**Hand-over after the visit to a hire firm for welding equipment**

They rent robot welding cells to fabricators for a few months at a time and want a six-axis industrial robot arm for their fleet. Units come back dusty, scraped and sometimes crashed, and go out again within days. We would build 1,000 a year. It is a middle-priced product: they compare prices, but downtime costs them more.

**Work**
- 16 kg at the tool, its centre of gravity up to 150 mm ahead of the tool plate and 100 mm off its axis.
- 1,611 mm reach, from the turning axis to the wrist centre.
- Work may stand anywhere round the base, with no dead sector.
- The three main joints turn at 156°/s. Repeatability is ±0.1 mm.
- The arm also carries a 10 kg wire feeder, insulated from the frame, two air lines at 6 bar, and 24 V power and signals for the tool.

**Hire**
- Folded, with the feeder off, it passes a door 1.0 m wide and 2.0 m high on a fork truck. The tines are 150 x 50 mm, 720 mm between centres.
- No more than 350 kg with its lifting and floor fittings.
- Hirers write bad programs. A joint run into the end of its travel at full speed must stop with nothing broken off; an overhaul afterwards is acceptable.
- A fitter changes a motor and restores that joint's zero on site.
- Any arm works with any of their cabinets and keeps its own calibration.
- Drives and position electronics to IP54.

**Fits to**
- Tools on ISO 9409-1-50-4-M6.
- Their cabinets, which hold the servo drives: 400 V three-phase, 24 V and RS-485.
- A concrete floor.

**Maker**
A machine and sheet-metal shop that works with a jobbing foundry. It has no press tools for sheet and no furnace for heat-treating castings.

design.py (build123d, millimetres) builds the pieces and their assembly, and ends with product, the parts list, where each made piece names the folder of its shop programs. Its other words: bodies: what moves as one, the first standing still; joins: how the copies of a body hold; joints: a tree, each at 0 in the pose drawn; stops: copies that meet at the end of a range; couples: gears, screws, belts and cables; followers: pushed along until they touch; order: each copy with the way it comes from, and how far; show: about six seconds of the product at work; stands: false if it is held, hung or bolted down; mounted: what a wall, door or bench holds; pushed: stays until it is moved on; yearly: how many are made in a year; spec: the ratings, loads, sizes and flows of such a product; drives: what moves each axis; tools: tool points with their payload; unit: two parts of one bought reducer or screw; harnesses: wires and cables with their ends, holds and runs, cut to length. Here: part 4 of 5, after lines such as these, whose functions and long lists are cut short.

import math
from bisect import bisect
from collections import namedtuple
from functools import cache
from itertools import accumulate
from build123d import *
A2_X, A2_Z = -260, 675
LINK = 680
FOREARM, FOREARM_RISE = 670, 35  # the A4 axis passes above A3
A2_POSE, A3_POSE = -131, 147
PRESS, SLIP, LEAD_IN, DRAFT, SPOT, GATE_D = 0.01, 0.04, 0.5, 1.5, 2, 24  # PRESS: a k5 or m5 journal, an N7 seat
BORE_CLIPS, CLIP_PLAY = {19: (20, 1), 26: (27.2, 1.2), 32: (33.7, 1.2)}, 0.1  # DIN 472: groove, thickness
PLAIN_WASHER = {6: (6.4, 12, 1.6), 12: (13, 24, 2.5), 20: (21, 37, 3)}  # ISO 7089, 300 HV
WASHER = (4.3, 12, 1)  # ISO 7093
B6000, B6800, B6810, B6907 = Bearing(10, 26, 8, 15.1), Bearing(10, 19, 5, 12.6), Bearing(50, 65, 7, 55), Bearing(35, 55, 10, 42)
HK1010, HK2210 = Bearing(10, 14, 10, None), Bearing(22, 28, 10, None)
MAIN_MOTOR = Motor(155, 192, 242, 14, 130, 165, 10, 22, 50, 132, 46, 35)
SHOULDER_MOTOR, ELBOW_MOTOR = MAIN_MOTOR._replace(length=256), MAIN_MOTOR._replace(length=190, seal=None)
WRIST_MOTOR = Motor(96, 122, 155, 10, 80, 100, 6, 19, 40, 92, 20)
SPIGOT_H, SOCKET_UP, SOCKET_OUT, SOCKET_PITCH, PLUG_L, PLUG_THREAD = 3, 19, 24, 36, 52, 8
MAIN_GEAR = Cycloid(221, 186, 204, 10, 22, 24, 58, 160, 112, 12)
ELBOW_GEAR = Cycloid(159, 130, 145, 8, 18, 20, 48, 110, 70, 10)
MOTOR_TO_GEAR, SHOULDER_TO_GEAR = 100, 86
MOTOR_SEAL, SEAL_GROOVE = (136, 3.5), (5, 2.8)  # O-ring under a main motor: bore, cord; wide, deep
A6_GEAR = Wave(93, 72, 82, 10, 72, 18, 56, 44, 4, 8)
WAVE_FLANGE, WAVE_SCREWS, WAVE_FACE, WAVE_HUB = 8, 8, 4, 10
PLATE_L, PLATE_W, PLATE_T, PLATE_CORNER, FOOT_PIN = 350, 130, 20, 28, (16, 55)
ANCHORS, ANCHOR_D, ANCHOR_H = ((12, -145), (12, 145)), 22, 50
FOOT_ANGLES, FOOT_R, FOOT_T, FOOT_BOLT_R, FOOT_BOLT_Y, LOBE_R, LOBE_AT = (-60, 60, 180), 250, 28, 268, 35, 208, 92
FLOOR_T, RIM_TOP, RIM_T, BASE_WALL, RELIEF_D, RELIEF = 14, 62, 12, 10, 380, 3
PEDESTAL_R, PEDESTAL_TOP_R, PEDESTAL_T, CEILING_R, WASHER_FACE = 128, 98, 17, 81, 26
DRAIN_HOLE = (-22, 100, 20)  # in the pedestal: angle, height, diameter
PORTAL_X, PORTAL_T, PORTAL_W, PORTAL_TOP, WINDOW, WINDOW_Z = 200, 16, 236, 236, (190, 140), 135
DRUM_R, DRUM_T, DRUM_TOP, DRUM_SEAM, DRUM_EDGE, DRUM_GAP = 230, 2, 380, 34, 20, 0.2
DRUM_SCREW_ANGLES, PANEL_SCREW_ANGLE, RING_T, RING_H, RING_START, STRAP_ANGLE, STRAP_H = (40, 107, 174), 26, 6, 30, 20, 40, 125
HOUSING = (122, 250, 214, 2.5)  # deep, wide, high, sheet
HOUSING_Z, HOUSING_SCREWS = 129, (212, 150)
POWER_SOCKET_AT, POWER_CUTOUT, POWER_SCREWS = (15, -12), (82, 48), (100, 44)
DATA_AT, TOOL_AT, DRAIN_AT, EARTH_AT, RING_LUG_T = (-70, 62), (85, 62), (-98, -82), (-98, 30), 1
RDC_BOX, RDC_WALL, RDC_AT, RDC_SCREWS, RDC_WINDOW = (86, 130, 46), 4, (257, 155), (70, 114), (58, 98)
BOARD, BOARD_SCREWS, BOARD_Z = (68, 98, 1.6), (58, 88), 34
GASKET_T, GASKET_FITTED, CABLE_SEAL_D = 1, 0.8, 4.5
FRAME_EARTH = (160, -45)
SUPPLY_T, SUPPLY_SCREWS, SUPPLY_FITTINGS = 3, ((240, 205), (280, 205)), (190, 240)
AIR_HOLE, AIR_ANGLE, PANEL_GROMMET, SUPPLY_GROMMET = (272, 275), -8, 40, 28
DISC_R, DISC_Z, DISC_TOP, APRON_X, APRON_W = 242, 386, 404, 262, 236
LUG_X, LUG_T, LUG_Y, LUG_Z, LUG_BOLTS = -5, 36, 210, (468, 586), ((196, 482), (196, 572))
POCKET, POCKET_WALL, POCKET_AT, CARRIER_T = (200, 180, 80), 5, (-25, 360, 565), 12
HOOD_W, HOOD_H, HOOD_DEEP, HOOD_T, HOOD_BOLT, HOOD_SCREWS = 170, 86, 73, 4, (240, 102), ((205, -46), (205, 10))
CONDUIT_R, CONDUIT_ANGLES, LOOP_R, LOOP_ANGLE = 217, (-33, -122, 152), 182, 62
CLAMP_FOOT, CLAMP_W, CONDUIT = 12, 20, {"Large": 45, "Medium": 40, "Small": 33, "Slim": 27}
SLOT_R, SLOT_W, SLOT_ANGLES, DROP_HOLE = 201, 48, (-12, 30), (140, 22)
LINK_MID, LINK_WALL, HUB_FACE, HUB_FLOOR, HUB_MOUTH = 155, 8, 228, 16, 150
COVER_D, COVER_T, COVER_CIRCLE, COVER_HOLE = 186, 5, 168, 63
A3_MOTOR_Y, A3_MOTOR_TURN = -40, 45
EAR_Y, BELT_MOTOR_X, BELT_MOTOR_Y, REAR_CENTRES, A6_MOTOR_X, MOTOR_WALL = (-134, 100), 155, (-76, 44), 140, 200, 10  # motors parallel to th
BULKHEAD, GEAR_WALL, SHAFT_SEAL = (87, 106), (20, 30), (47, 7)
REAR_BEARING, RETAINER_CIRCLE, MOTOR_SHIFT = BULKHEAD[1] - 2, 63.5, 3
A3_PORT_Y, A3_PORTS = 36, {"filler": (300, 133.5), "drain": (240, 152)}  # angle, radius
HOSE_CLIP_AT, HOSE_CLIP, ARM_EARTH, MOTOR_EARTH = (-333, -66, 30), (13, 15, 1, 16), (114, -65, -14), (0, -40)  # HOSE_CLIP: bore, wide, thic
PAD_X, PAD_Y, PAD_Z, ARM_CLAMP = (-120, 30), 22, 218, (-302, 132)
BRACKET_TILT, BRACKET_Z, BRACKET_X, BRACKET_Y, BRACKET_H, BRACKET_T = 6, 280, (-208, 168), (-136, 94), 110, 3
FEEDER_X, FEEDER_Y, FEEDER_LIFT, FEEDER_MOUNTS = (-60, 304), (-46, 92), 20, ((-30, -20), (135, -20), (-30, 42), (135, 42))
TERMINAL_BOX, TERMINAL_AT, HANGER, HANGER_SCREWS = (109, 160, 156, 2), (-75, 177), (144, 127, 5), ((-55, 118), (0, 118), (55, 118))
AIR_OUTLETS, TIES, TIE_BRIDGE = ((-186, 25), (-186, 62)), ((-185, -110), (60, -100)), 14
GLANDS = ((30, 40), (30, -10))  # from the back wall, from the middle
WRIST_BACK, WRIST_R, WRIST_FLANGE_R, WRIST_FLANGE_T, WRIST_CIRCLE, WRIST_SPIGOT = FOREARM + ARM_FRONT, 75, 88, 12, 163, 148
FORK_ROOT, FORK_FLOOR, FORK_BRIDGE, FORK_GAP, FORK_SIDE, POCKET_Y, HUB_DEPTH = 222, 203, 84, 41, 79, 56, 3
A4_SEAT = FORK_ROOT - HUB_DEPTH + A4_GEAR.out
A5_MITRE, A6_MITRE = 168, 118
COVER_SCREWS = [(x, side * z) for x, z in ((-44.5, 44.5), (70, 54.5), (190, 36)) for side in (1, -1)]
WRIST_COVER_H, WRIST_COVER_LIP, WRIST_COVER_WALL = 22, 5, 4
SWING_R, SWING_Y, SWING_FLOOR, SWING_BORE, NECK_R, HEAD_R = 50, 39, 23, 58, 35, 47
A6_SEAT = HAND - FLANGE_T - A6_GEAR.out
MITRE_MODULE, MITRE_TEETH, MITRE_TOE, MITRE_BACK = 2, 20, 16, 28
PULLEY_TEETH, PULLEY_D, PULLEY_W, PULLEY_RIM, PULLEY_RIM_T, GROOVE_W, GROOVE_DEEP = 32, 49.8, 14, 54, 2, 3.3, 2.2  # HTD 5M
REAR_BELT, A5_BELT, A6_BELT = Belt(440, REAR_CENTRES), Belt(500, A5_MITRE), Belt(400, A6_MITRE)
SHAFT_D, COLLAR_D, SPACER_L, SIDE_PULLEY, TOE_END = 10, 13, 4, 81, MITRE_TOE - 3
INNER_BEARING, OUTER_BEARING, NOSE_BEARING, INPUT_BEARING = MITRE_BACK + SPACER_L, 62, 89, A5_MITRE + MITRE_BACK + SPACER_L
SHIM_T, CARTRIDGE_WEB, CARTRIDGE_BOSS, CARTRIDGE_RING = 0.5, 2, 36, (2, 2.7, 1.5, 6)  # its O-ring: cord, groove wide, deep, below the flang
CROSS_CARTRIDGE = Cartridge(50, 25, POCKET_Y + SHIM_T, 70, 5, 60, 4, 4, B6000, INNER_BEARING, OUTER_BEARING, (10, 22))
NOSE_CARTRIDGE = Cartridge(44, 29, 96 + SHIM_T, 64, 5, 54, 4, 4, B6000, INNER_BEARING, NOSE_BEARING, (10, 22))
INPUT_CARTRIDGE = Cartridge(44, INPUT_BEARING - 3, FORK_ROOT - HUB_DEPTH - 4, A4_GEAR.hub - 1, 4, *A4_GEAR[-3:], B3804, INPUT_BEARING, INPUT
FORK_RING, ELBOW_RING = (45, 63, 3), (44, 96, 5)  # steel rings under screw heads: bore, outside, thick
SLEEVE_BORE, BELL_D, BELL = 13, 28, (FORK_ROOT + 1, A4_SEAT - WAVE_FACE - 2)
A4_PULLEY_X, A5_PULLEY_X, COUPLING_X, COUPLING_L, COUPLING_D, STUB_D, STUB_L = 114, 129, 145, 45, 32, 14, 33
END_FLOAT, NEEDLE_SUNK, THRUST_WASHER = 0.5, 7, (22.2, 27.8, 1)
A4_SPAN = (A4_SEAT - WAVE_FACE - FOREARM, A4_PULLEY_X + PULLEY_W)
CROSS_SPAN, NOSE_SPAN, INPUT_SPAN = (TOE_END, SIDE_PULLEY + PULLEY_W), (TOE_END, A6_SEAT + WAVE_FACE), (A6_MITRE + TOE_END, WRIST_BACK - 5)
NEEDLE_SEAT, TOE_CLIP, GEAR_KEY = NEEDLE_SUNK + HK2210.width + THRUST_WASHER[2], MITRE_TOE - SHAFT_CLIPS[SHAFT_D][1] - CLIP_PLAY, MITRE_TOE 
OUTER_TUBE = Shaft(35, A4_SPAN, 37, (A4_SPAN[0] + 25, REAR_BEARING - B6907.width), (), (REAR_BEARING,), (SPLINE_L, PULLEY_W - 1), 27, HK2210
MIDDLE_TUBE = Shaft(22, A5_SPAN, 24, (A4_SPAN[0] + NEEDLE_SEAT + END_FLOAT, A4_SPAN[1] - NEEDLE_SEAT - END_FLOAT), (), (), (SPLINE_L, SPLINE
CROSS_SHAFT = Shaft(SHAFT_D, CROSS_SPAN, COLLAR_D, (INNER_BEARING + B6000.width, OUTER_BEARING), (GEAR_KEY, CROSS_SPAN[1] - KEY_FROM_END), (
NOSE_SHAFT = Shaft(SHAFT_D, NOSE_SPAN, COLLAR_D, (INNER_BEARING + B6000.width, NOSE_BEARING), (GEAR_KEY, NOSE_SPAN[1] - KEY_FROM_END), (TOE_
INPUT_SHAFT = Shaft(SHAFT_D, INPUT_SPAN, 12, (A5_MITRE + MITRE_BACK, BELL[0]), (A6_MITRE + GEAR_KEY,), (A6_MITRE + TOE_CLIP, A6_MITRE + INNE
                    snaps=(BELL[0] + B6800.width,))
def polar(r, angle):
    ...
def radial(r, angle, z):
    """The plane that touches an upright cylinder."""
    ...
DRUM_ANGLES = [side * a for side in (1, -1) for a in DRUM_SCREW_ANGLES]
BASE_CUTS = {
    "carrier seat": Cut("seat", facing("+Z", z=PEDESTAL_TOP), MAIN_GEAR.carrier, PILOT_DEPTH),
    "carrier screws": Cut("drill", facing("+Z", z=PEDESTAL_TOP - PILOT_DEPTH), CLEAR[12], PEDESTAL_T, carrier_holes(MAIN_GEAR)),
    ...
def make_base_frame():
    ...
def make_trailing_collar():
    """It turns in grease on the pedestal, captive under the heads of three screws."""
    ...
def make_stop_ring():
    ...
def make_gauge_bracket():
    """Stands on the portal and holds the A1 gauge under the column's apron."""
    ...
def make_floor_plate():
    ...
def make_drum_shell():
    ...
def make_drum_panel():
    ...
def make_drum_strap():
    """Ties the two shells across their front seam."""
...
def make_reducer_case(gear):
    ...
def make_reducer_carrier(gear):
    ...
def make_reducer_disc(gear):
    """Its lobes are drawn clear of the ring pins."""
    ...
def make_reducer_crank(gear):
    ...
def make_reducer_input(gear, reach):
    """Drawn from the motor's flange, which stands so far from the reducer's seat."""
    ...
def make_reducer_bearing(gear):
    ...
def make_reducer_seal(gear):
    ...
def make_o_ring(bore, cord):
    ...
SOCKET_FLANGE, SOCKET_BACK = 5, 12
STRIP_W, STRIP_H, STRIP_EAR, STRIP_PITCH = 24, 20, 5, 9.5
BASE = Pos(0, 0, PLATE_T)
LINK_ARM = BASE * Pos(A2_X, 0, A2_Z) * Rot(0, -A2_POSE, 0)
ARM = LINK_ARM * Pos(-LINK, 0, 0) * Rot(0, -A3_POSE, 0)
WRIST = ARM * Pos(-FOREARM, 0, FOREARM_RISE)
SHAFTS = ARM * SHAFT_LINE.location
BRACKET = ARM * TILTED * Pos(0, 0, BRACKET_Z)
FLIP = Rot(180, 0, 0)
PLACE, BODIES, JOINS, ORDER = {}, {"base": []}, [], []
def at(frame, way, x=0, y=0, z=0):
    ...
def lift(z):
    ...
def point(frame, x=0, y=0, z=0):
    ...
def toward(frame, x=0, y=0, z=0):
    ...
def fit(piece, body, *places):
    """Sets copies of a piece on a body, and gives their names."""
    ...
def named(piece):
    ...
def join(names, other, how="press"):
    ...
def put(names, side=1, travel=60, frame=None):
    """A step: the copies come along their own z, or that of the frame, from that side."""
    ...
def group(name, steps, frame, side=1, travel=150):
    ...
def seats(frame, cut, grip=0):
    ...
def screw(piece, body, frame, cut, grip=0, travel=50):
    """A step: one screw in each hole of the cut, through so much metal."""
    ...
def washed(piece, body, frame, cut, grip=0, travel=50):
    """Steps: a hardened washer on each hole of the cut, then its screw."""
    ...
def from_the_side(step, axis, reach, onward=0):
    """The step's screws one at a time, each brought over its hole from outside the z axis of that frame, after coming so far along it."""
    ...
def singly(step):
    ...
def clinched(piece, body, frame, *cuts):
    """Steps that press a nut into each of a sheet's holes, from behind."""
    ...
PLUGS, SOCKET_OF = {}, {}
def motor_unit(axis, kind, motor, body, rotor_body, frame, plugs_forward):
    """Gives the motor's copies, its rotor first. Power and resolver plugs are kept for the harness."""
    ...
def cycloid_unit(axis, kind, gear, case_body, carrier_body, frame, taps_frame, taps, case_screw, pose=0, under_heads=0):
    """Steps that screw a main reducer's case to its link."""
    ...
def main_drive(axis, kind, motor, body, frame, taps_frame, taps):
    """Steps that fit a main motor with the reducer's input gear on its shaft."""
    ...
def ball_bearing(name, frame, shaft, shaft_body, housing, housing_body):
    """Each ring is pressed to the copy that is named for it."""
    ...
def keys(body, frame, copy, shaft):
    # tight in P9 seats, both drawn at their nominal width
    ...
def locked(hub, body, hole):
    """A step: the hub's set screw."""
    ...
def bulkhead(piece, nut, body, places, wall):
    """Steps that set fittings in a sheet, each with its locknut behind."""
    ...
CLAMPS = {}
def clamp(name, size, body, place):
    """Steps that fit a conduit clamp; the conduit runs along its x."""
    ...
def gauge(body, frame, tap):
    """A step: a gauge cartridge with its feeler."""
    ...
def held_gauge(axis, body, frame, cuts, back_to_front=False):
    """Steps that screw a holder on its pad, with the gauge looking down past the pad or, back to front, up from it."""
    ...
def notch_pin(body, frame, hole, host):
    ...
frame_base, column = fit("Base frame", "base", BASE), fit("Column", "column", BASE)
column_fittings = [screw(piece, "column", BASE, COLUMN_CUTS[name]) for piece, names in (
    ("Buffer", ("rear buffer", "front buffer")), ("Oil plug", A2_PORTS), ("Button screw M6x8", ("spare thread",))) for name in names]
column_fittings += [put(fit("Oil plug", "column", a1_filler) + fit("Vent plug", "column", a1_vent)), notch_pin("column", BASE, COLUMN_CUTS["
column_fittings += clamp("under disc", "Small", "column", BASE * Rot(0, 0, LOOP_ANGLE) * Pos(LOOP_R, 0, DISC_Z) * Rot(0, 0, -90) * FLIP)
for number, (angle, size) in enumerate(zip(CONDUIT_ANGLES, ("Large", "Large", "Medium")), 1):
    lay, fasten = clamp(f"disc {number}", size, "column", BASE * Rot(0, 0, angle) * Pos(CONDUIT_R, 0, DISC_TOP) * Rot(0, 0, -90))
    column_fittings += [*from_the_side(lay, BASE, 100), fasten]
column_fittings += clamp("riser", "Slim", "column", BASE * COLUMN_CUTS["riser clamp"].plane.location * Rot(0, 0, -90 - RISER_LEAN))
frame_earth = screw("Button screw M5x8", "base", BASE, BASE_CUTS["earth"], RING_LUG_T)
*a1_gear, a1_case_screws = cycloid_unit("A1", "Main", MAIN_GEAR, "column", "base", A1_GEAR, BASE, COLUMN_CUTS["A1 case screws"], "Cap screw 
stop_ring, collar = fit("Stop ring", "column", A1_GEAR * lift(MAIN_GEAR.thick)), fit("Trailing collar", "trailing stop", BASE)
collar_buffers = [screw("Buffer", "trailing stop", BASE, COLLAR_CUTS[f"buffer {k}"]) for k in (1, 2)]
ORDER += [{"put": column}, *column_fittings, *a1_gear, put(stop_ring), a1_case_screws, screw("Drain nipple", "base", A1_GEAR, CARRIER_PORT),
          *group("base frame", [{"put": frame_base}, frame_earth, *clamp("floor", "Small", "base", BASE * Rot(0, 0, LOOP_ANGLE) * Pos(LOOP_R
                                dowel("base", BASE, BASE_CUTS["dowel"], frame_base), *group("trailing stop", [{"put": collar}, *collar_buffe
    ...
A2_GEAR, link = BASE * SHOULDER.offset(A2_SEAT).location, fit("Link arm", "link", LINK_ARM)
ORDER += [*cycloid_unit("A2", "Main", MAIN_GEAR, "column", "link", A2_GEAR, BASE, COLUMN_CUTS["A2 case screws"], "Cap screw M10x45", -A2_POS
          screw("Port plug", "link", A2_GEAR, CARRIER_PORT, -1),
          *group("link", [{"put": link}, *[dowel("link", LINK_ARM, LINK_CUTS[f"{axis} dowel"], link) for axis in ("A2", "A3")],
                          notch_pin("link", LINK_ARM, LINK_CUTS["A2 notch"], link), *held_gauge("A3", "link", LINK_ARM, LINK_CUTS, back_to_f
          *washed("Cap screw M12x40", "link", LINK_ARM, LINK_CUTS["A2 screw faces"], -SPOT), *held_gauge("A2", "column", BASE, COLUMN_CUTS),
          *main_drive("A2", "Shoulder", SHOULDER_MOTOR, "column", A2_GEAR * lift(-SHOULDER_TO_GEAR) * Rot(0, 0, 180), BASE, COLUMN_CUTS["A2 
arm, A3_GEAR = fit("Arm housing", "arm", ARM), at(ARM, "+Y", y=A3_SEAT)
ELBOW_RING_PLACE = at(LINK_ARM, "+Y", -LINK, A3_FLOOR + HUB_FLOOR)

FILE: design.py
arm_earth = screw("Button screw M5x8", "arm", ARM, ARM_CUTS["earth"], RING_LUG_T)
A3_MOTOR = A3_GEAR * lift(-MOTOR_TO_GEAR) * Rot(0, 0, -A3_MOTOR_TURN)
motor_earth = screw("Button screw M5x8", "arm", A3_MOTOR, MOTOR_EARTH_TAP, RING_LUG_T, 15)
ORDER += [*group("arm", [{"put": arm}, put(join(fit("Shaft seal", "arm", at(ARM, "-Y", y=GEAR_WALL[1])), arm), -1),
                         *cycloid_unit("A3", "Elbow", ELBOW_GEAR, "arm", "link", A3_GEAR, ARM, ARM_CUTS["case screws"], "Cap screw M8x35", A3_POSE),
                         *[screw("Elbow buffer", "arm", ARM, ARM_CUTS[f"{name} buffer"], travel=11) for name in ("lower", "upper")],
                         *[screw("Oil plug", "arm", ARM, ARM_CUTS[name]) for name in A3_PORTS], notch_pin("arm", ARM, ARM_CUTS["A3 notch"], arm), arm_earth], A3_GEAR, -1),
          put(fit("Elbow screw ring", "link", ELBOW_RING_PLACE), travel=130), screw("Cap screw M10x35", "link", ELBOW_RING_PLACE, ELBOW_RING_HOLES),
          *main_drive("A3", "Elbow", ELBOW_MOTOR, "arm", A3_MOTOR, ARM, ARM_CUTS["A3 motor screws"]), motor_earth]
hub_covers = fit("Hub cover", "link", *[at(LINK_ARM, "+Y", x, HUB_FACE) for x, _ in HUBS])
ORDER += [put(hub_covers), screw("Button screw M5x12", "link", LINK_ARM, LINK_CUTS["cover screws"], COVER_T),
          *[put(join(fit(piece, "link", PLACE[cover]), [cover], "snap")) for piece, cover in zip(("Gripping grommet", "Guide grommet"), hub_covers)]]

# The two nested tubes go in from behind as one pack.
outer, middle = fit("Outer tube", "outer tube", SHAFTS), fit("Middle tube", "middle tube", SHAFTS)


def needles(mouth):
    """Steps that close one end of the outer tube on the middle one."""
    return [put(fit("Thrust washer", "outer tube", mouth * lift(NEEDLE_SUNK + HK2210.width)), -1), put(join(fit("Needle bearing 22", "outer tube", mouth * lift(NEEDLE_SUNK)), outer), -1)]


a4_pulley, a5_pulley = fit("Outer tube pulley", "outer tube", SHAFTS * lift(A4_PULLEY_X)), fit("Middle tube pulley", "middle tube", SHAFTS * lift(A5_PULLEY_X))
ORDER += group("shaft pack", [
    {"put": outer}, put(ball_bearing("35", SHAFTS * lift(REAR_BEARING - B6907.width), outer, "outer tube", arm, "arm")),
    put(fit("Shaft circlip 35", "outer tube", SHAFTS * lift(REAR_BEARING))), put(a4_pulley), locked(a4_pulley, "outer tube", pulley_screw(OUTER_TUBE.d)),
    *needles(SHAFTS * lift(A4_SPAN[1]) * FLIP), put(middle, -1, 750), *needles(SHAFTS * lift(A4_SPAN[0])),
    put(a5_pulley), locked(a5_pulley, "middle tube", pulley_screw(MIDDLE_TUBE.d))], SHAFTS, travel=800)
ORDER += [*from_the_side(screw("Washer", "arm", ARM, ARM_CUTS["retainer screws"], travel=4), SHAFTS, 1.6, 120),
          screw("Button screw M4x8", "arm", ARM, ARM_CUTS["retainer screws"], WASHER[2], 120)]


# The wrist is built, shimmed, filled and run at the bench; it then plugs on to the tubes' splines and is held by eight screws.
def wave_unit(axis, frame, case_body, output_body, input_body):
    return fit(f"{axis} wave generator", input_body, frame) + fit(f"{axis} reducer case", case_body, frame) + fit(f"{axis} flexspline", output_body, frame)


def cartridge_seals(cartridge, sleeve, body):
    """Steps: a cartridge's circlip, shaft seal and O-ring."""
    line = PLACE[sleeve[0]]
    return [put(fit(f"Circlip {cartridge.bearing.outside}", body, line * lift(cartridge.first)), -1),
            put(join(fit("Shaft seal {}x{}".format(*cartridge.seal), body, line * lift(cartridge_end(cartridge))), sleeve)),
            put(fit(f"Cartridge O-ring {cartridge.d}", body, line * lift(cartridge.seat - CARTRIDGE_RING[3])), -1, 120)]


def keyed_mitre(body, apex, shaft, key):
    """Gives the gear, and four steps: its spacer, its key, the gear and its circlip."""
    mitre = join(fit("Mitre gear", body, apex), shaft)
    return mitre, [put(fit("Spacer", body, apex * lift(MITRE_BACK)), -1), put([key]), put(mitre, -1), put(fit("Shaft circlip 10", body, apex * lift(TOE_CLIP + CLIP_PLAY)), -1)]


def geared_cartridge(name, cartridge, sleeve, host, piece, size):
    """Gives the shaft, its gear, and the steps that build a cartridge round them and screw it to its link on a shim."""
    line = PLACE[sleeve[0]]
    shaft = fit(piece, name, line)
    gear_key, drive_key = keys(name, line, shaft, size)
    bearings = [put(ball_bearing("10", line * lift(z), shaft, name, [], host), side) for z, side in ((cartridge.first, -1), (cartridge.last, 1))]
    mitre, gearing = keyed_mitre(name, line, shaft, gear_key)
    shim = fit(piece.replace("shaft", "shim"), host, line * lift(cartridge.seat - SHIM_T))
    return shaft, mitre, [*group(f"{name} cartridge", [{"put": sleeve}, put(shim, -1, 100), *group(f"{name} with bearings", [{"put": shaft}, *bearings, *gearing[:2]], line, -1),
                                                       *cartridge_seals(cartridge, sleeve, host), put([drive_key]), *gearing[2:]], line),
                          screw("Cap screw M4x12", host, line, cartridge_screws(cartridge))]


# A4
ALONG_WRIST, A4_FRAME = at(WRIST, "+X"), at(WRIST, "-X", A4_SEAT)
a4_gear, fork, wrist_housing = wave_unit("A4", A4_FRAME, "arm", "fork", "outer tube"), fit("Fork", "fork", WRIST), fit("Wrist housing", "arm", ALONG_WRIST)
input_cartridge, input_sleeve, input_shaft = fit("Input cartridge", "fork", ALONG_WRIST), fit("Input sleeve", "middle tube", ALONG_WRIST), fit("Input shaft", "inner shaft", ALONG_WRIST)
a5_mitre = fit("Tube mitre gear", "middle tube", ALONG_WRIST * lift(A5_MITRE))
a6_mitre, a6_gearing = keyed_mitre("inner shaft", ALONG_WRIST * lift(A6_MITRE), input_shaft, *keys("inner shaft", ALONG_WRIST, input_shaft, INPUT_SHAFT))
gear_clip, = fit("Shaft circlip 10", "inner shaft", ALONG_WRIST * lift(INPUT_SHAFT.clips[1]))
bearing_clip, = fit("Snap ring 10", "inner shaft", ALONG_WRIST * lift(INPUT_SHAFT.snaps[0]))
wrist = [{"put": fork}, *[screw("Wrist buffer", "fork", WRIST, FORK_CUTS[f"{name} buffer"]) for name in ("upper", "lower")], *group("input cartridge", [
    {"put": input_cartridge}, put(ball_bearing("20", ALONG_WRIST * lift(INPUT_BEARING), input_sleeve, "middle tube", [], "fork"), -1), *cartridge_seals(INPUT_CARTRIDGE, input_cartridge, "fork"),
    *group("input sleeve", [
        {"put": input_sleeve}, put(join(fit("Needle bearing 10", "middle tube", ALONG_WRIST * lift(SLEEVE_SPLINE[0])), input_sleeve), -1),
        *group("input shaft", [{"put": input_shaft}, put(ball_bearing("10x19", ALONG_WRIST * lift(BELL[0]), input_shaft, "inner shaft", [], "middle tube"), travel=80),
                               put([bearing_clip], travel=80)], ALONG_WRIST),
        put(fit("Circlip 19", "middle tube", ALONG_WRIST * lift(BELL_CLIP) * FLIP), -1, 80),
        put(join(fit("Shaft seal 10x19", "middle tube", ALONG_WRIST * lift(BELL_SEAL)), input_sleeve), travel=80)], ALONG_WRIST),
    put(fit("Thrust sleeve", "middle tube", ALONG_WRIST * lift(A5_MITRE + MITRE_BACK)), -1, 100), put(a5_mitre, -1, 100),
    put(fit("Shaft circlip 20", "middle tube", ALONG_WRIST * lift(SLEEVE_CLIP + CLIP_PLAY)), -1, 100),
    put([gear_clip], -1), *a6_gearing], ALONG_WRIST),
    *group("wrist root", [{"put": wrist_housing}, notch_pin("arm", ALONG_WRIST, WRIST_HOUSING_CUTS["A4 notch"], wrist_housing), put(a4_gear, -1, 100),
                          screw("Cap screw M5x16", "arm", ALONG_WRIST, WRIST_HOUSING_CUTS["case screws"], WAVE_FLANGE)], ALONG_WRIST),
    put(fit("Fork screw ring", "fork", at(WRIST, "-X", FORK_FLOOR)), travel=300), screw("Cap screw M5x30", "fork", at(WRIST, "-X", FORK_FLOOR), FORK_RING_HOLES, travel=300),
    put(join(fit("Fork cap", "fork", *seats(WRIST, FORK_CUTS["front cap"])), fork), travel=200), *held_gauge("A4", "fork", WRIST, FORK_CUTS)]

# A5 and A6
swing, NOSE_LINE = fit("Swing body", "swing", WRIST), at(WRIST, "-X")
A5_FRAME, A6_FRAME = at(WRIST, "-Y", y=POCKET_Y), NOSE_LINE * lift(A6_SEAT)
a5_gear, a6_gear = wave_unit("A5", A5_FRAME, "fork", "swing", "A5 input"), wave_unit("A6", A6_FRAME, "swing", "flange", "A6 input")
nose_shaft, nose_mitre, nose_steps = geared_cartridge("A6 input", NOSE_CARTRIDGE, fit("Nose cartridge", "swing", NOSE_LINE), "swing", "Nose shaft", NOSE_SHAFT)
join(a6_gear[:1], nose_shaft)
FLANGE = A6_FRAME * lift(A6_GEAR.out)
tool_flange = fit("Tool flange", "flange", FLANGE)
cheek_bearing = ball_bearing("50", at(WRIST, "-Y", y=TRUNNION_DEPTH - SWING_Y), [], "fork", swing, "swing")  # it floats on its cartridge
wrist += [*group("swing body", [{"put": swing}, put(cheek_bearing), put(join(fit("Shaft seal 50x65", "swing", at(WRIST, "-Y", y=-SWING_Y)), swing)),
                                notch_pin("swing", WRIST, SWING_CUTS["A5 notch"], swing)], NOSE_LINE),
          put(a5_gear, -1), screw("Cap screw M5x16", "fork", WRIST, FORK_CUTS["case screws"], WAVE_FLANGE),
          *[one for step in washed("Cap screw M6x16", "swing", WRIST, SWING_CUTS["screw heads"], -SWING_CUTS["screw heads"].depth, 28)
            for one in from_the_side(step, at(WRIST, "-Y"), -10, 120)], *nose_steps,
          put(a6_gear), screw("Cap screw M5x16", "swing", WRIST, SWING_CUTS["case screws"], WAVE_FLANGE),
          *group("tool flange", [{"put": tool_flange}, notch_pin("flange", FLANGE, FLANGE_CUTS["A6 notch"], tool_flange)], FLANGE),
          screw("Cap screw M4x16", "flange", FLANGE, FLANGE_CUTS["screw heads"], -FLANGE_CUTS["screw heads"].depth),
          *held_gauge("A6", "swing", WRIST, SWING_CUTS), gauge("fork", WRIST, FORK_CUTS["A5 gauge"])]

CROSS = {}
for name, way, x in (("A5 cross shaft", "+Y", A5_MITRE), ("A6 cross shaft", "-Y", A6_MITRE), ("A6 transfer shaft", "-Y", 0)):
    line = at(WRIST, way, x)
    shaft, mitre, steps = geared_cartridge(name, CROSS_CARTRIDGE, fit("Bearing cartridge", "fork", line), "fork", "Cross shaft", CROSS_SHAFT)
    pulley = join(fit("Wrist pulley", name, line * (lift(SIDE_PULLEY) if x else lift(CROSS_SPAN[1]) * FLIP)), shaft)
    wrist += [*steps, put(pulley, frame=line), locked(pulley, name, pulley_screw(SHAFT_D))]
    CROSS[name] = {"line": line, "mitre": mitre[0], "pulley": pulley[0]}

a5_input_pulley = join(fit("Wrist pulley", "A5 input", at(WRIST, "-Y", y=CROSS_SPAN[1])), a5_gear)
wrist += [put(a5_input_pulley, -1), locked(a5_input_pulley, "A5 input", pulley_screw(SHAFT_D)),
          *[step for name in ("filler", "drain") for step in (screw("Port plug", "fork", WRIST, FORK_CUTS[name], -5), screw("Oil plug", "swing", WRIST, SWING_CUTS[name]))]]
ROLLERS = {}

for axis, belt, way in (("A5", A5_BELT, "+Y"), ("A6", A6_BELT, "-Y")):
    side = at(WRIST, way)
    foot = side * Pos(belt_kink(belt)[1]) * lift(POCKET_Y)
    post, cover = fit("Tension post", "fork", foot), fit("Wrist cover", "fork", side * lift(FORK_SIDE + GASKET_FITTED))
    roller = ball_bearing("15", foot * lift(POST_SEAT), post, "fork", [], f"{axis} roller")
    ROLLERS[axis] = roller[1]
    # "threaded": each belt is endless, and is slipped over its pulleys while slack
    wrist += [{"put": fit(f"{axis} side belt", "fork", side * lift(SIDE_PULLEY)), "in_place": "threaded"},
              *group(f"{axis} tensioner", [{"put": post}, put(roller)], side),
              screw("Washer", "fork", foot, POST_CUTS[0]), screw("Button screw M4x45", "fork", foot, POST_CUTS[0], WASHER[2]),
              put(fit("Wrist gasket", "fork", side * lift(FORK_SIDE))), put(cover),
              put(fit("Cap screw M4x12", "fork", *[PLACE[cover[0]] * Pos(u, v, WRIST_COVER_LIP) for u, v in COVER_SCREWS]))]
ORDER += [*group("wrist", wrist, A4_FRAME), *from_the_side(screw("Cap screw M6x25", "arm", ARM, ARM_CUTS["wrist screws"], WRIST_FLANGE_T, 28), SHAFTS, 100),
          put(fit("Inner shaft", "inner shaft", SHAFTS), travel=700)]

# Wrist motors and rear belts
REAR = {}
for axis, (y, z), x in zip(("A4", "A5"), BELT_MOTORS, (A4_PULLEY_X, A5_PULLEY_X)):
    face = at(ARM, "-X", BELT_MOTOR_X, y, z) * Rot(0, 0, 180)
    parts = motor_unit(axis, "Wrist", WRIST_MOTOR, "arm", f"{axis} rotor", face, True)
    pulley = fit("Motor pulley", f"{axis} rotor", face * lift(BELT_MOTOR_X - x - PULLEY_W))
    belt = fit("Rear belt", "arm", ARM * Plane((x, 0, FOREARM_RISE), x_dir=(0, y, z - FOREARM_RISE), z_dir=(1, 0, 0)).location)
    ORDER += [*group(f"{axis} motor", [{"put": parts}, put(pulley), locked(pulley, f"{axis} rotor", pulley_screw(WRIST_MOTOR.shaft))], face, -1),
              {"put": belt, "in_place": "threaded"}]
    REAR[axis] = {"pulley": pulley[0], "belt": belt[0], "line": face}
a6_motor = motor_unit("A6", "Wrist", WRIST_MOTOR, "arm", "inner shaft", SHAFTS * lift(A6_MOTOR_X) * FLIP, True)
coupling = join(fit("Coupling", "inner shaft", SHAFTS * lift(COUPLING_X)), a6_motor)
ORDER += [*washed("Cap screw M6x20", "arm", ARM, ARM_CUTS["belt motor screws"], WRIST_MOTOR.flange),
          *group("A6 motor", [{"put": a6_motor}, put(coupling, -1), locked(coupling, "inner shaft", COUPLING_SCREW)], SHAFTS),
          *washed("Cap screw M6x20", "arm", ARM, ARM_CUTS["A6 motor screws"], WRIST_MOTOR.flange),
          *[put(join(fit("Arm cap", "arm", *seats(ARM, ARM_CUTS[name])), arm)) for name in ("side cap", "left cap", "right cap")]]

# Connection housing
CONNECTIONS = at(BASE, "+X", PORTAL_X, 0, HOUSING_Z)
PANEL = CONNECTIONS * lift(HOUSING[0])
SUPPLY = at(BASE, "-Y", y=HOUSING[1] / 2 + SUPPLY_T)
RDC = at(BASE, "-Y", RDC_AT[0], -HOUSING[1] / 2 - GASKET_FITTED, RDC_AT[1])
ORDER += [*group("connection housing", clinched("Connection housing", "base", CONNECTIONS, *HOUSING_NUTS), CONNECTIONS),
          screw("Button screw M6x10", "base", BASE, BASE_CUTS["housing"], HOUSING[3])]

# Equipment on the arm
ORDER += clamp("forearm", "Slim", "arm", ARM * ARM_CUTS["clamp"].plane.location * Rot(0, 0, -90))
HOSE_CLIP_PLACE = ARM * ARM_CUTS["hose clip"].plane.location * Rot(0, 0, -90)
ORDER += [put(fit("Hose clip", "arm", HOSE_CLIP_PLACE)), screw("Button screw M6x8", "arm", ARM, ARM_CUTS["hose clip"], HOSE_CLIP[2])]
TERMINALS = at(ARM * TILTED, "-Y", TERMINAL_AT[0], BRACKET_Y[0] - HANGER[2], TERMINAL_AT[1])
feeder_mounts = [BRACKET * Pos(x, y, BRACKET_T) for x, y in FEEDER_MOUNTS]
ORDER += [*group("stand", clinched("Bracket stand", "arm", ARM, STAND_NUTS), ARM), screw("Hex bolt M8x16", "arm", ARM, ARM_CUTS["stand screws"], BRACKET_T),
          *[{"put": [plug], "path": [[0, 0, -12], [-4, math.copysign(30, PLACE[plug].position.Y), 0], [0, 0, 200]]} for plug in PLUGS["A1"]],
          *[put(plugs, travel=12) for axis, plugs in PLUGS.items() if axis != "A1"],
          *group("bracket", [*clinched("Equipment bracket", "arm", BRACKET, BRACKET_NUTS), put(fit("Feeder mount", "arm", *feeder_mounts)),
                             put(fit("Button screw M6x10", "arm", *[place * lift(-BRACKET_T) * FLIP for place in feeder_mounts])),
                             *bulkhead("Air fitting", "Locknut M14", "arm", [BRACKET * Pos(x, y, BRACKET_T) for x, y in AIR_OUTLETS], BRACKET_T)], BRACKET),
          screw("Button screw M6x10", "arm", ARM, STAND_NUTS, BRACKET_T),
          put(fit("Feeder plate", "arm", BRACKET * lift(BRACKET_T + FEEDER_LIFT))),
          put(fit("Button screw M6x10", "arm", *[place * lift(FEEDER_LIFT + BRACKET_T) for place in feeder_mounts])),
          put(fit("Box hanger", "arm", TERMINALS)), screw("Button screw M5x12", "arm", BRACKET, BRACKET_NUTS, HANGER[2]),
          put(fit("Terminal box", "arm", TERMINALS)), screw("Lid pillar", "arm", TERMINALS, BOX_TAPS, TERMINAL_BOX[3]),
          *bulkhead("Cable gland", "Locknut M16", "arm", [at(TERMINALS, "-X", -TERMINAL_BOX[1] / 2, y, z) for z, y in GLANDS], TERMINAL_BOX[3]),
          put(fit("Terminal strip", "arm", TERMINALS * Pos(STRIP_X, 0, TERMINAL_BOX[3])), travel=150), screw("Cap screw M4x12", "arm", TERMINALS, STRIP_TAPS, TERMINAL_BOX[3] + STRIP_EAR),
          put(fit("Terminal lid", "arm", TERMINALS), travel=150), screw("Button screw M4x8", "arm", TERMINALS, BOX_TAPS, TERMINAL_BOX[0])]

# The covers of base and column close over the harness.
DRUM_RING, REARWARD = BASE * lift(DRUM_TOP - DRUM_EDGE), at(BASE, "+X")
drum = []
for side, turn in ((1, Rot()), (-1, FLIP)):
    shell = fit("Drum shell", "base", BASE * lift((FOOT_T + DRUM_TOP) * (side < 0)) * turn)
    drum += group(f"{'right' if side > 0 else 'left'} shell", [{"put": shell}, put(fit("Drum ring", "base", DRUM_RING * turn), side),
                  *[screw("Button screw M6x8", "base", DRUM_RING * turn, taps, DRUM_T) for taps in RING_TAPS[1:-1]]], at(BASE, "+Y"), side, 260)
EARTH = PANEL * Pos(*EARTH_AT, -HOUSING[3]) * FLIP
earth_stud = fit("Button screw M5x12", "base", *seats(CONNECTIONS, EARTH_TAP))
ORDER += [*group("connector panel", [
              *clinched("Connector panel", "base", CONNECTIONS, *PANEL_NUTS), put(fit("Power socket", "base", PANEL * Pos(*POWER_SOCKET_AT))),
              screw("Button screw M4x10", "base", CONNECTIONS, PANEL_NUTS[2], SOCKET_FLANGE), put(earth_stud), put(fit("Nut M5", "base", EARTH * lift(RING_LUG_T)), travel=15),
              *[step for piece, m, place in (("Data socket", 20, DATA_AT), ("Tool socket", 16, TOOL_AT), ("Drain fitting", 14, DRAIN_AT))
                for step in bulkhead(piece, f"Locknut M{m}", "base", [PANEL * Pos(*place)], HOUSING[3])]], PANEL),
          *[screw("Button screw M5x8", "base", CONNECTIONS, taps, HOUSING[3]) for taps in PANEL_NUTS[:2]],
          put(fit("Box gasket", "base", RDC * lift(-GASKET_FITTED))),
          *group("resolver box", [{"put": fit("Resolver box", "base", RDC)}, put(fit("Resolver board", "base", RDC * lift(BOARD_Z) * FLIP)),
                                  screw("Cap screw M3x8", "base", RDC, RDC_CUTS["board screws"], BOARD[2]), screw("Vent plug", "base", RDC, RDC_CUTS["vent"])], RDC),
          screw("Cap screw M4x45", "base", RDC, RDC_CUTS["screw heads"], -RDC_CUTS["screw heads"].depth),
          *drum, *[screw("Button screw M6x10", "base", BASE, BASE_CUTS[f"drum {a}"], DRUM_T) for a in DRUM_ANGLES],
          {"put": (drum_panel := fit("Drum panel", "base", BASE)), "path": [[4, 0, 0], [22, 38, 0], [13, 32, 0], [200, 0, 0]]}, put(fit("Drum strap", "base", BASE), -1, 100, REARWARD),
          *[screw(f"Button screw M6x{length}", "base", DRUM_RING * turn, taps, length - RING_T) for taps, length in ((RING_TAPS[0], 8), (RING_TAPS[-1], 10)) for turn in (Rot(), FLIP)],
          put(join(fit("Panel grommet", "base", BASE * radial(DRUM_R - 0.5, AIR_ANGLE, AIR_HOLE[1]).location), drum_panel, "snap")),
          put(supply_bracket := fit("Supply bracket", "base", SUPPLY), -1), put(join(fit("Bracket grommet", "base", SUPPLY * Pos(*AIR_HOLE, SUPPLY_T)), supply_bracket, "snap")),
          screw("Button screw M5x8", "base", CONNECTIONS, HOUSING_NUTS[1], SUPPLY_T),
          *bulkhead("Air fitting", "Locknut M14", "base", [at(SUPPLY, "+X", SUPPLY_X + 2 * SUPPLY_T, z, -SUPPLY_T - SUPPLY_FLANGE / 2) for z in SUPPLY_FITTINGS], SUPPLY_T),
          put(fit("Cable hood", "column", BASE * lift(DISC_TOP)), 1, 120, REARWARD), screw("Hex bolt M8x16", "column", BASE, COLUMN_CUTS["hood bolts"], HOOD_T),
          screw("Button screw M6x8", "column", BASE * lift(DISC_TOP), HOOD_TAPS)]

# Fork pockets, each fillet-welded on its carrier
for side, carrier_place in ((1, at(BASE, "+X", LUG_X)), (-1, BASE * Pos(LUG_X + CARRIER_T, 0) * at(Rot(0, 0, 180), "+X"))):
    carrier = fit("Pocket carrier", "column", carrier_place)
    pocket = join(fit("Fork pocket", "column", BASE * Pos(POCKET_AT[0], side * POCKET_AT[1], POCKET_AT[2])), carrier, "weld")
    ORDER += group(f"{'right' if side > 0 else 'left'} pocket", [{"put": carrier}, put(pocket)], at(BASE, "+Y"), side)
ORDER += singly(screw("Hex bolt M12x30", "column", BASE, COLUMN_CUTS["pocket bolts"], CARRIER_T, 35))

# The plates are pinned and bolted under the robot, which is then set down; the anchors are drilled through them.
PLATES = [Rot(0, 0, a) * Pos(FOOT_BOLT_R, 0) for a in FOOT_ANGLES]
for number, place in enumerate(PLATES, 1):
    plate = fit("Floor plate", "base", place)
    ORDER += group(f"floor plate {number}", [{"put": plate}, put(join(fit("Foot pin", "base", place), plate))], place, -1)
anchors = [place * Pos(x, y) for place in PLATES for x, y in ANCHORS]
ORDER += [*[one for step in washed("Hex bolt M20x45", "base", BASE, BASE_CUTS["bolt faces"], -SPOT, 60) for one in from_the_side(step, BASE, 200)],
          *[put(fit(piece, "base", place * lift(z))) for place in anchors
            for piece, z in (("Anchor rod", ANCHOR_H), ("Washer M20", PLATE_T), ("Nut M20", PLATE_T + PLAIN_WASHER[20][2]))]]


# ================================================================ wiring, its way
# The cabinet is left out; from it come:
#   power socket: for each motor three phases of 400 V from its own servo drive (A1 7.5 A; A2 8.5 A; A3 5.5 A; A4 to A6 2.5 A), earth, and
#     24 V for its spring-applied brake (1 A; A4 to A6 0.6 A). The cabinet fuses each line, and its stop circuit cuts the drives and the brakes' supply.
#   data socket, M23: 24 V, 0.5 A and RS-485 for the resolver board, fused on it, which gives 6 V peak to peak at 10 kHz to the resolvers and 3.3 V to the thermistors.
#   tool socket, M12, which the data cable does not fit: 24 V, 1.5 A and six signals for the tool, by way of the terminal box on the arm. Its green and its yellow core are signals (DIN 47100).
# Base frame and connector panel have earth leads of their own; column and arm are earthed through their motors' flanges.
# The resolver cables are twisted pairs. Their screens, and the data lead's, go through the board's screws to the earthed box.
RESOLVER_PINS = (("EXC", "white"), ("GND", "brown"), ("SIN_P{}", "green"), ("SIN_N{}", "yellow"), ("COS_P{}", "grey"), ("COS_N{}", "pink"), ("TEMP{}", "blue"), ("GND", "red"), ("SCREEN", "screen"))
DATA_PINS = (("+24V", "brown"), ("GND", "white"), ("DATA_A", "green"), ("DATA_B", "yellow"), ("SCREEN", "screen"))
MOTOR_PINS = (("U{}", "black"), ("V{}", "brown"), ("PE", "green-yellow"), ("BRAKE{}", "red"), ("BRAKE_0V", "blue"), ("W{}", "grey"))
TOOL_PINS = tuple(zip(("TOOL_0V", "TOOL_24V", *(f"IO{k}" for k in range(1, 7))), (colour for _, colour in RESOLVER_PINS)))
TOOL_CABLE, TOOL_AMPS = "8x0.25 robot cable", (1.5, 1.5, *[0.2] * 6)
MOTOR_CABLES = [(1.5, 7.5, 1), (1.5, 8.5, 1), (0.75, 5.5, 1)] + [(0.75, 2.5, 0.6)] * 3  # mm2, phase amps, brake amps


def way(frame, *points):
    return [point(frame, *p) for p in points]


def round_a1(*points):
    """Points given by radius, angle and height about A1."""
    return [point(BASE, *polar(r, angle), z) for r, angle, z in points]


def hold(frame, spot, along, **by):
    """Without a holder it is a taped breakout, which only its branches keep in place."""
    return {"at": point(frame, *spot), "along": toward(frame, *Vector(along).normalized()), **by}


def clamped(copy):
    return hold(PLACE[copy], (0, 0, CLAMP_FOOT + CONDUIT[copy.split()[0]] / 2), (1, 0, 0), by=copy)


def gripped(copy, z):
    return hold(PLACE[copy], (0, 0, z), (0, 0, 1), by=copy)


def end(copy, by, z, side=1, **more):
    return {"on": copy, "by": by, "at": point(PLACE[copy], z=z), "out": toward(PLACE[copy], z=side), **more}


def open_end(body, frame, spot, out):
    return {"by": "open", "body": body, "at": point(frame, *spot), "out": toward(frame, *Vector(out).normalized())}


def cable(kind, start, finish, pins, amps, axis=0, first=0):
    return {"kind": kind, "from": start, "to": finish, "cores": [[net.format(axis), str(first + k), str(k), colour, amp] for k, ((net, colour), amp) in enumerate(zip(pins, amps), 1)]}


def hose(start, finish, d):
    return {"kind": f"clear PU hose {d}x{d - 2}", "d": d, "from": start, "to": finish}


def covered(cover, *via):
    return {"via": list(via), "cover": cover}


def sealed(number):
    """The way from one of the board's sockets through the box's gasket."""
    return way(RDC, *[(*CABLE_SEALS[number - 1], z) for z in (3, -5)])


def terminals(side):
    strip = PLACE["Terminal strip-1"]
    return {"on": "Terminal strip-1", "by": "ferrule", "at": point(strip, side * STRIP_W / 2, 0, STRIP_H - 6), "out": toward(strip, side), "row": toward(strip, y=1), "pitch": STRIP_PITCH}


motor_ends, motor_cables = {}, []
for number, (area, phase, brake) in enumerate(MOTOR_CABLES, 1):
    for letter, pins, plug in zip("RM", map(len, (RESOLVER_PINS, MOTOR_PINS)), PLUGS[f"A{number}"]):
        motor_ends[f"{letter}{number}"] = end(plug, f"M23 {pins}", PLUG_L, on=SOCKET_OF[plug], drawn=plug, keyed="by its branch's length and marker")
    motor_ends[f"J{number}"] = {"board": "Resolver board-1", "ref": f"J{number}", "keyed": "by its numbered marker", "fitted_in_place": True}
    motor_cables += [cable(f"6x{area} screened robot cable", "power", f"M{number}", MOTOR_PINS, (phase, phase, 0, brake, brake, phase), number, 6 * (number - 1)),
                     cable("8x0.14 screened twisted-pair robot cable", f"J{number}", f"R{number}", RESOLVER_PINS, [0.05] * 8 + [0], number)]

A1_LOOP = round_a1(*[(LOOP_R, angle, z) for angle, z in ((110, 58), (160, 58), (194, 102), (207, 207), (194, 312), (160, 355), (110, 355))])
A2_ARCH = way(BASE, (-170, 256, 670), (-275, 310, 790), (-300, 420, 750), (A2_X, 340, 678))  # it rises inboard of the right fork pocket, and stays above the tine
A3_ARCH = way(LINK_ARM, (-100, 140, 0), (-LINK / 2, LINK_MID, 0), (-580, 150, 0), (-LINK, HUB_FACE, 0)) + way(ARM, (-30, 335, 16), (-160, 380, 85), (-290, 230, 155))
HARNESSES = [
    {"name": "Cable set", "after": PLUGS["A6"][-1],
     "ends": {"power": end("Power socket-1", "heavy-duty 36", -SOCKET_BACK, -1, on="Connector panel-1", drawn="Power socket-1", amps=16), **motor_ends,
              "tool": end("Tool socket-1", "M12 8", -10, -1, on="Connector panel-1", drawn="Tool socket-1"), "strip": terminals(-1),
              **{f"air {k}": end(f"Air fitting-{k}", "fitting", -12, -1, after=named("Locknut M14")[-1]) for k in (3, 4)},
              **{f"air {k}": end(f"Air fitting-{k}", "fitting", -12, -1, after="@bracket") for k in (1, 2)}},
     "holds": {**{name: clamped(copy) for name, copy in CLAMPS.items()}, "shoulder": gripped("Gripping grommet-1", 2), "gland": gripped("Cable gland-2", 14),
               "hose clip": hold(HOSE_CLIP_PLACE, (0, HOSE_CLIP[3] - 1, HOSE_CLIP[0] / 2 + 1.5 * HOSE_CLIP[2]), (1, 0, 0), by="Hose clip-1"),
               "resolvers": hold(BASE, (256, -65, 129), (0, 1, 0)), "portal": hold(BASE, (212, 48, 110), (-8, 5.5, -2)),
               "air": hold(BASE, (AIR_HOLE[0], 138, AIR_HOLE[1]), (0, -1, 0)), "supply": hold(BASE, (140, 118, 72), (-7, 7, -3)),
               "to A1": hold(BASE, (*polar(LOOP_R, 52), 357), (8, -6, 0)), "to A2": hold(BASE, (*polar(CONDUIT_R, -130), 437), (-8, 6.5, 0)),
               "tools": hold(ARM, (ARM_CLAMP[0], -24, ARM_CLAMP[1] + CLAMP_FOOT + CONDUIT["Slim"] / 2), (0, -1, 0)),
               "arm": hold(ARM, (-230, -90, 172), (10, -1, 1)), "tool air": hold(ARM, (-222, 55, 175), (3, -2, 10)),
               "M1 R1": hold(BASE, (*DROP_HOLE, 410), (-2, -1, 10)), "M2 R2": hold(BASE, (-395, -180, 675), (-2, -1, 10)),
               "M4 R4": hold(ARM, (60, -84, 228), (1, 0, 0)), "M5 R5": hold(ARM, (60, 30, 250), (10, 1, 0)), "under ear": hold(ARM, (10, -98, 110), (8, 0, -5))},

     "runs": [*[[f"J{number}", 90, *sealed(number), "resolvers"] for number in range(1, 7)], covered("ties", "resolvers", 135, "portal"), ["power", 106, "portal"],
              covered("ties", "portal", 108, "supply"), ["tool", 240, *way(BASE, (205, 75, 150)), "supply"], ["air 3", 115, "air"], ["air 4", 74, "air"],
              covered("conduit 15", "air", 515, *way(BASE, (282, 30, 278), (*polar(DRUM_R, AIR_ANGLE), AIR_HOLE[1]), (165, -25, 230), (160, 50, 130)), "supply"),
              covered("braid", "supply", 72, "floor", 1080, *A1_LOOP, "under disc", 32, "to A1"),
              covered("conduit 34", "to A1", 322, *round_a1((190, 30, 366), (198, 9, 395), (206, -12, 426)), "disc 1", 346, *round_a1((CONDUIT_R, -78, 437)), "disc 2", 32, "to A2"),
              covered("ties", "to A1", 170, *way(BASE, (145, 80, 342)), "M1 R1"), ["M1 R1", 150, "M1"], ["M1 R1", 115, "R1"],
              covered("braid", "to A2", 375, *way(BASE, (-230, -160, 480), (-340, -165, 580)), "M2 R2"), ["M2 R2", 155, "M2"], ["M2 R2", 130, "R2"],
              covered("conduit 30", "to A2", 298, *round_a1((CONDUIT_R, 190, 437)), "disc 3"),
              covered("sleeve", "disc 3", 305, *way(BASE, (-115, 200, 440), (-55, 227, 490)), "riser", 780, *A2_ARCH, "shoulder"),
              covered("sleeve", "shoulder", 1580, *A3_ARCH, "forearm", 24, "tools"),
              covered("braid", "tools", 104, "arm"), ["tools", 230, *way(ARM, (-295, -130, 155)), "gland", 93, "strip"],
              covered("sleeve", "tools", 170, *way(ARM, (-312, -74, 115)), "hose clip", 425, *way(ARM, (-320, -50, -38), (-315, 20, -50), (-285, 72, 10), (-245, 72, 110)), "tool air"),
              ["tool air", 86, "air 1"], ["tool air", 80, "air 2"],
              covered("braid", "arm", 310, *way(ARM, (-60, -92, 205)), "M4 R4"), ["M4 R4", 140, "M4"], ["M4 R4", 135, "R4"],
              covered("braid", "arm", 350, *way(ARM, (-160, -40, 235), (-60, 0, 250)), "M5 R5"), ["M5 R5", 132, "M5"], ["M5 R5", 135, "R5"],
              covered("braid", "arm", 260, *way(ARM, (-80, -96, 150)), "under ear"),
              *[["under ear", length, plug] for plug, length in (("M3", 220), ("R3", 200), ("M6", 250), ("R6", 255))]],
     "cables": [*motor_cables, cable(TOOL_CABLE, "tool", "strip", TOOL_PINS, TOOL_AMPS), hose("air 3", "air 1", 6), hose("air 4", "air 2", 6)]},
    {"name": "Earth lead", "after": "@connector panel",
     "ends": {"frame": {"on": "Power socket-1", "by": "ferrule", "at": point(PLACE["Power socket-1"], 1 - POWER_CUTOUT[0] / 2, 0, 4 - SOCKET_BACK), "out": toward(PANEL, -1)},
              "stud": {"on": earth_stud[0], "by": "ring M5", "at": point(EARTH), "out": toward(PANEL, y=-1), "row": toward(EARTH, z=1)},
              "frame 2": {"on": "Power socket-1", "by": "ferrule", "at": point(PLACE["Power socket-1"], -30, 1 - POWER_CUTOUT[1] / 2, 4 - SOCKET_BACK), "out": toward(PANEL, y=-1)},
              "base": {"on": frame_earth["put"][0], "by": "ring M5", "at": point(BASE, *FRAME_EARTH, FLOOR_T), "out": toward(BASE, y=1), "row": toward(BASE, z=1)}},
     "runs": [["frame", 100, "stud"], ["frame 2", 240, *way(BASE, (270, -15, 70), (195, -5, 82), (165, 0, 45)), "base"]],
     "wires": [["PE", start, finish, "2.5 mm2 green-yellow"] for start, finish in (("frame.1", "stud.1"), ("frame 2.1", "base.1"))]},
    {"name": "Arm earth lead",
     "ends": {name: {"on": step["put"][0], "by": "ring M5", "at": point(PLACE[step["put"][0]], z=-RING_LUG_T), "out": out, "row": toward(PLACE[step["put"][0]], z=1)}
              for name, step, out in (("motor", motor_earth, toward(A3_MOTOR, y=1)), ("arm", arm_earth, toward(ARM, 1)))},
     "runs": [["motor", 135, *way(ARM, (140, -85, -8)), "arm"]],
     "wires": [["PE", "motor.1", "arm.1", "2.5 mm2 green-yellow"]]},
    {"name": "A1 drain hose", "after": "@connector panel",
     "ends": {"gear": end("Drain nipple-1", "fitting", 20, after="@base frame"), "panel": end("Drain fitting-1", "fitting", -12, -1)},
     "runs": [["gear", 455, *way(BASE, (20, -8, 160)), *round_a1((PEDESTAL_R - 14, *DRAIN_HOLE[:2])), *way(BASE, (PORTAL_X, -68, 84)), "panel"]],
     "cables": [hose("gear", "panel", 8)]},
    {"name": "Data lead", "after": "@resolver box",
     "ends": {"socket": end("Data socket-1", "M23 12", -10, -1, on="Connector panel-1", drawn="Data socket-1"), "J7": {"board": "Resolver board-1", "ref": "J7", "fitted_in_place": True}},
     "runs": [["J7", 125, *sealed(7), "socket"]],
     "cables": [cable("4x0.25 screened twisted-pair cable", "socket", "J7", DATA_PINS, (0.5, 0.5, 0.03, 0.03, 0))]},
    {"name": "Feeder lead", "after": "Terminal strip-1",
     "ends": {"strip": terminals(1), "feeder": open_end("arm", BRACKET, (205, -90, 30), (-1, 0, 0))},
     "holds": {"gland": gripped("Cable gland-1", 14),
               **{name: hold(BRACKET, (*spot, BRACKET_T + 4), (1, 0, 0), tie="Equipment bracket-1") for name, spot in zip(("front", "rear"), TIES)}},
     "runs": [["strip", 240, *way(TERMINALS, (40, 25, 80)), "gland", 300, *way(ARM, (-286, -160, 189), (-323, -145, 220), (-290, -125, 260)), "front", 246, "rear"],
              covered("conduit 10", "rear", 150, "feeder")],
     "cables": [cable(TOOL_CABLE, "strip", "feeder", TOOL_PINS, TOOL_AMPS)]},
    {"name": "Gas hose",  # for a welding torch, not yet connected
     "ends": {"in": open_end("column", BASE, (462, 100, 225), (0, 0, 1)), "out": open_end("column", BASE, (470, 50, 235), (0, 0, 1))},
     "holds": {side: hold(BASE, (0, y, 668), (-y, 0, 0), by="tape", on="Main motor housing-1") for side, y in (("left", -72), ("right", 72))},
     "runs": [["in", 720, *way(BASE, (445, 95, 325), (350, 70, 445), (225, 10, 570), (100, -55, 655)), "left", 245, *way(BASE, (-78, 0, 668)), "right",
               690, *way(BASE, (110, 70, 645), (225, 60, 545), (355, 50, 425), (452, 50, 325)), "out"]],
     "cables": [hose("in", "out", 10)]},
    {"name": "Purge hose",  # for the torch's cleaning air, not yet connected; it hangs clear of the connection housing, so that A1 can turn
     "ends": {"in": open_end("column", BASE, (450, 135, 240), (0, 0, 1)), "out": open_end("column", BASE, (455, 10, 250), (0, 0, 1))},
     "holds": {"hood": hold(BASE, (225, -70, DISC_TOP + HOOD_H + 4), (0, -1, 0), by="tape", on="Cable hood-1")},
     "runs": [["in", 545, *way(BASE, (420, 135, 370), (300, 125, 480), (228, 30, 502)), "hood",
               650, *way(BASE, (222, -170, 480), (235, -235, 415), (305, -200, 365), (400, -70, 355), (448, 0, 320)), "out"]],
     "cables": [hose("in", "out", 8)]},
]


def copies(piece, shape):
    return [PLACE[name] * shape for name in named(piece)]


if __name__ == "__main__":
    assembly = Compound(children=[
        *copies("Floor plate", make_floor_plate()),  # Floor plate
        *copies("Base frame", make_base_frame()),  # Base frame
        *copies("Trailing collar", make_trailing_collar()),  # Trailing collar
        *copies("Stop ring", make_stop_ring()),  # Stop ring
        *copies("Gauge bracket", make_gauge_bracket()),  # Gauge bracket
        *copies("Drum shell", make_drum_shell()),  # Drum shell
        *copies("Drum panel", make_drum_panel()),  # Drum panel
        *copies("Drum ring", make_drum_ring()),  # Drum ring
        *copies("Drum strap", make_drum_strap()),  # Drum strap
        *copies("Connection housing", make_connection_housing()),  # Connection housing
        *copies("Connector panel", make_connector_panel()),  # Connector panel
        *copies("Supply bracket", make_supply_bracket()),  # Supply bracket
        *copies("Resolver box", make_resolver_box()),  # Resolver box
        *copies("Box gasket", make_box_gasket()),  # Box gasket
        *copies("Resolver board", make_resolver_board()),  # Resolver board
        *copies("Column", make_column()),  # Column
        *copies("Cable hood", make_cable_hood()),  # Cable hood
        *copies("Fork pocket", make_fork_pocket()),  # Fork pocket
        *copies("Pocket carrier", make_pocket_carrier()),  # Pocket carrier
        *copies("Link arm", make_link_arm()),  # Link arm
        *copies("Gauge holder", make_gauge_holder()),  # Gauge holder
        *copies("Notch pin", make_notch_pin()),  # Notch pin
        *copies("Elbow screw ring", make_screw_ring(ELBOW_RING, ELBOW_RING_HOLES)),  # Elbow screw ring
        *copies("Fork screw ring", make_screw_ring(FORK_RING, FORK_RING_HOLES)),  # Fork screw ring
        *copies("Hub cover", make_hub_cover()),  # Hub cover
        *copies("Arm housing", make_arm_housing()),  # Arm housing
        *copies("Bracket stand", make_bracket_stand()),  # Bracket stand
        *copies("Equipment bracket", make_equipment_bracket()),  # Equipment bracket
        *copies("Feeder plate", make_feeder_plate()),  # Feeder plate
        *copies("Box hanger", make_box_hanger()),  # Box hanger
        *copies("Terminal box", make_terminal_box()),  # Terminal box
        *copies("Terminal lid", make_terminal_lid()),  # Terminal lid
        *copies("Outer tube", make_shaft(OUTER_TUBE)),  # Outer tube
        *copies("Middle tube", make_shaft(MIDDLE_TUBE)),  # Middle tube
        *copies("Inner shaft", make_inner_shaft()),  # Inner shaft
        *copies("Input sleeve", make_input_sleeve()),  # Input sleeve
        *copies("Input shaft", make_shaft(INPUT_SHAFT)),  # Input shaft
        *copies("Coupling", make_coupling()),  # Coupling
        *copies("Outer tube pulley", make_pulley(OUTER_TUBE.d)),  # Outer tube pulley
        *copies("Middle tube pulley", make_pulley(MIDDLE_TUBE.d)),  # Middle tube pulley
        *copies("Motor pulley", make_pulley(WRIST_MOTOR.shaft)),  # Motor pulley
        *copies("Wrist pulley", make_pulley(SHAFT_D)),  # Wrist pulley
        *copies("Wrist housing", make_wrist_housing()),  # Wrist housing
        *copies("Fork", make_fork()),  # Fork
        *copies("Swing body", make_swing_body()),  # Swing body
        *copies("Wrist cover", make_wrist_cover()),  # Wrist cover
        *copies("Wrist gasket", make_wrist_gasket()),  # Wrist gasket
        *copies("Bearing cartridge", make_bearing_cartridge(CROSS_CARTRIDGE)),  # Bearing cartridge
        *copies("Nose cartridge", make_bearing_cartridge(NOSE_CARTRIDGE)),  # Nose cartridge
        *copies("Input cartridge", make_bearing_cartridge(INPUT_CARTRIDGE)),  # Input cartridge
        *copies("Cross shim", make_shim(CROSS_CARTRIDGE)),  # Cross shim
        *copies("Nose shim", make_shim(NOSE_CARTRIDGE)),  # Nose shim
        *copies("Cross shaft", make_shaft(CROSS_SHAFT)),  # Cross shaft
        *copies("Nose shaft", make_shaft(NOSE_SHAFT)),  # Nose shaft
        *copies("Spacer", make_spacer()),  # Spacer
        *copies("Thrust sleeve", make_thrust_sleeve()),  # Thrust sleeve
        *copies("Tension post", make_tension_post()),  # Tension post
        *copies("Tool flange", make_tool_flange()),  # Tool flange
        *copies("Main motor housing", make_motor_housing(MAIN_MOTOR)),  # Main motor housing
        *copies("Main motor stator", make_motor_stator(MAIN_MOTOR)),  # Main motor stator
        *copies("Main motor rotor", make_motor_rotor(MAIN_MOTOR)),  # Main motor rotor
        *copies("Main motor brake", make_motor_brake(MAIN_MOTOR)),  # Main motor brake
        *copies("Main motor resolver", make_motor_resolver(MAIN_MOTOR)),  # Main motor resolver
        *copies("Main motor bearing", make_motor_bearing(MAIN_MOTOR)),  # Main motor bearing
        *copies("Main motor seal", make_motor_seal(MAIN_MOTOR)),  # Main motor seal
        *copies("Main motor socket", make_motor_socket()),  # Main motor socket
        *copies("Shoulder motor housing", make_motor_housing(SHOULDER_MOTOR)),  # Shoulder motor housing
        *copies("Shoulder motor stator", make_motor_stator(SHOULDER_MOTOR)),  # Shoulder motor stator
        *copies("Shoulder motor rotor", make_motor_rotor(SHOULDER_MOTOR)),  # Shoulder motor rotor
        *copies("Shoulder motor brake", make_motor_brake(SHOULDER_MOTOR)),  # Shoulder motor brake
        *copies("Shoulder motor resolver", make_motor_resolver(SHOULDER_MOTOR)),  # Shoulder motor resolver
        *copies("Shoulder motor bearing", make_motor_bearing(SHOULDER_MOTOR)),  # Shoulder motor bearing
        *copies("Shoulder motor seal", make_motor_seal(SHOULDER_MOTOR)),  # Shoulder motor seal
        *copies("Shoulder motor socket", make_motor_socket()),  # Shoulder motor socket
        *copies("Elbow motor housing", make_motor_housing(ELBOW_MOTOR)),  # Elbow motor housing
        *copies("Elbow motor stator", make_motor_stator(ELBOW_MOTOR)),  # Elbow motor stator
        *copies("Elbow motor rotor", make_motor_rotor(ELBOW_MOTOR)),  # Elbow motor rotor
        *copies("Elbow motor brake", make_motor_brake(ELBOW_MOTOR)),  # Elbow motor brake
        *copies("Elbow motor resolver", make_motor_resolver(ELBOW_MOTOR)),  # Elbow motor resolver
        *copies("Elbow motor bearing", make_motor_bearing(ELBOW_MOTOR)),  # Elbow motor bearing
        *copies("Elbow motor socket", make_motor_socket()),  # Elbow motor socket
        *copies("Wrist motor housing", make_motor_housing(WRIST_MOTOR)),  # Wrist motor housing
        *copies("Wrist motor stator", make_motor_stator(WRIST_MOTOR)),  # Wrist motor stator
        *copies("Wrist motor rotor", make_motor_rotor(WRIST_MOTOR)),  # Wrist motor rotor
        *copies("Wrist motor brake", make_motor_brake(WRIST_MOTOR)),  # Wrist motor brake
        *copies("Wrist motor resolver", make_motor_resolver(WRIST_MOTOR)),  # Wrist motor resolver
        *copies("Wrist motor bearing", make_motor_bearing(WRIST_MOTOR)),  # Wrist motor bearing
        *copies("Wrist motor socket", make_motor_socket()),  # Wrist motor socket
        *copies("Main reducer case", make_reducer_case(MAIN_GEAR)),  # Main reducer case
        *copies("Main reducer carrier", make_reducer_carrier(MAIN_GEAR)),  # Main reducer carrier
        *copies("Main reducer disc", make_reducer_disc(MAIN_GEAR)),  # Main reducer disc
        *copies("Main reducer crank", make_reducer_crank(MAIN_GEAR)),  # Main reducer crank
        *copies("Main reducer bearing", make_reducer_bearing(MAIN_GEAR)),  # Main reducer bearing
        *copies("Main reducer seal", make_reducer_seal(MAIN_GEAR)),  # Main reducer seal
        *copies("Main input gear", make_reducer_input(MAIN_GEAR, MOTOR_TO_GEAR)),  # Main input gear
        *copies("Shoulder input gear", make_reducer_input(MAIN_GEAR, SHOULDER_TO_GEAR)),  # Shoulder input gear
        *copies("Main O-ring", make_o_ring(MAIN_GEAR.pilot - 4, CORD)),  # Main O-ring
        *copies("Motor O-ring", make_o_ring(*MOTOR_SEAL)),  # Motor O-ring
        *copies("Cartridge O-ring 50", make_o_ring(CROSS_CARTRIDGE.d - 2 * CARTRIDGE_RING[2], CARTRIDGE_RING[0])),  # Cartridge O-ring 50
        *copies("Cartridge O-ring 44", make_o_ring(NOSE_CARTRIDGE.d - 2 * CARTRIDGE_RING[2], CARTRIDGE_RING[0])),  # Cartridge O-ring 44
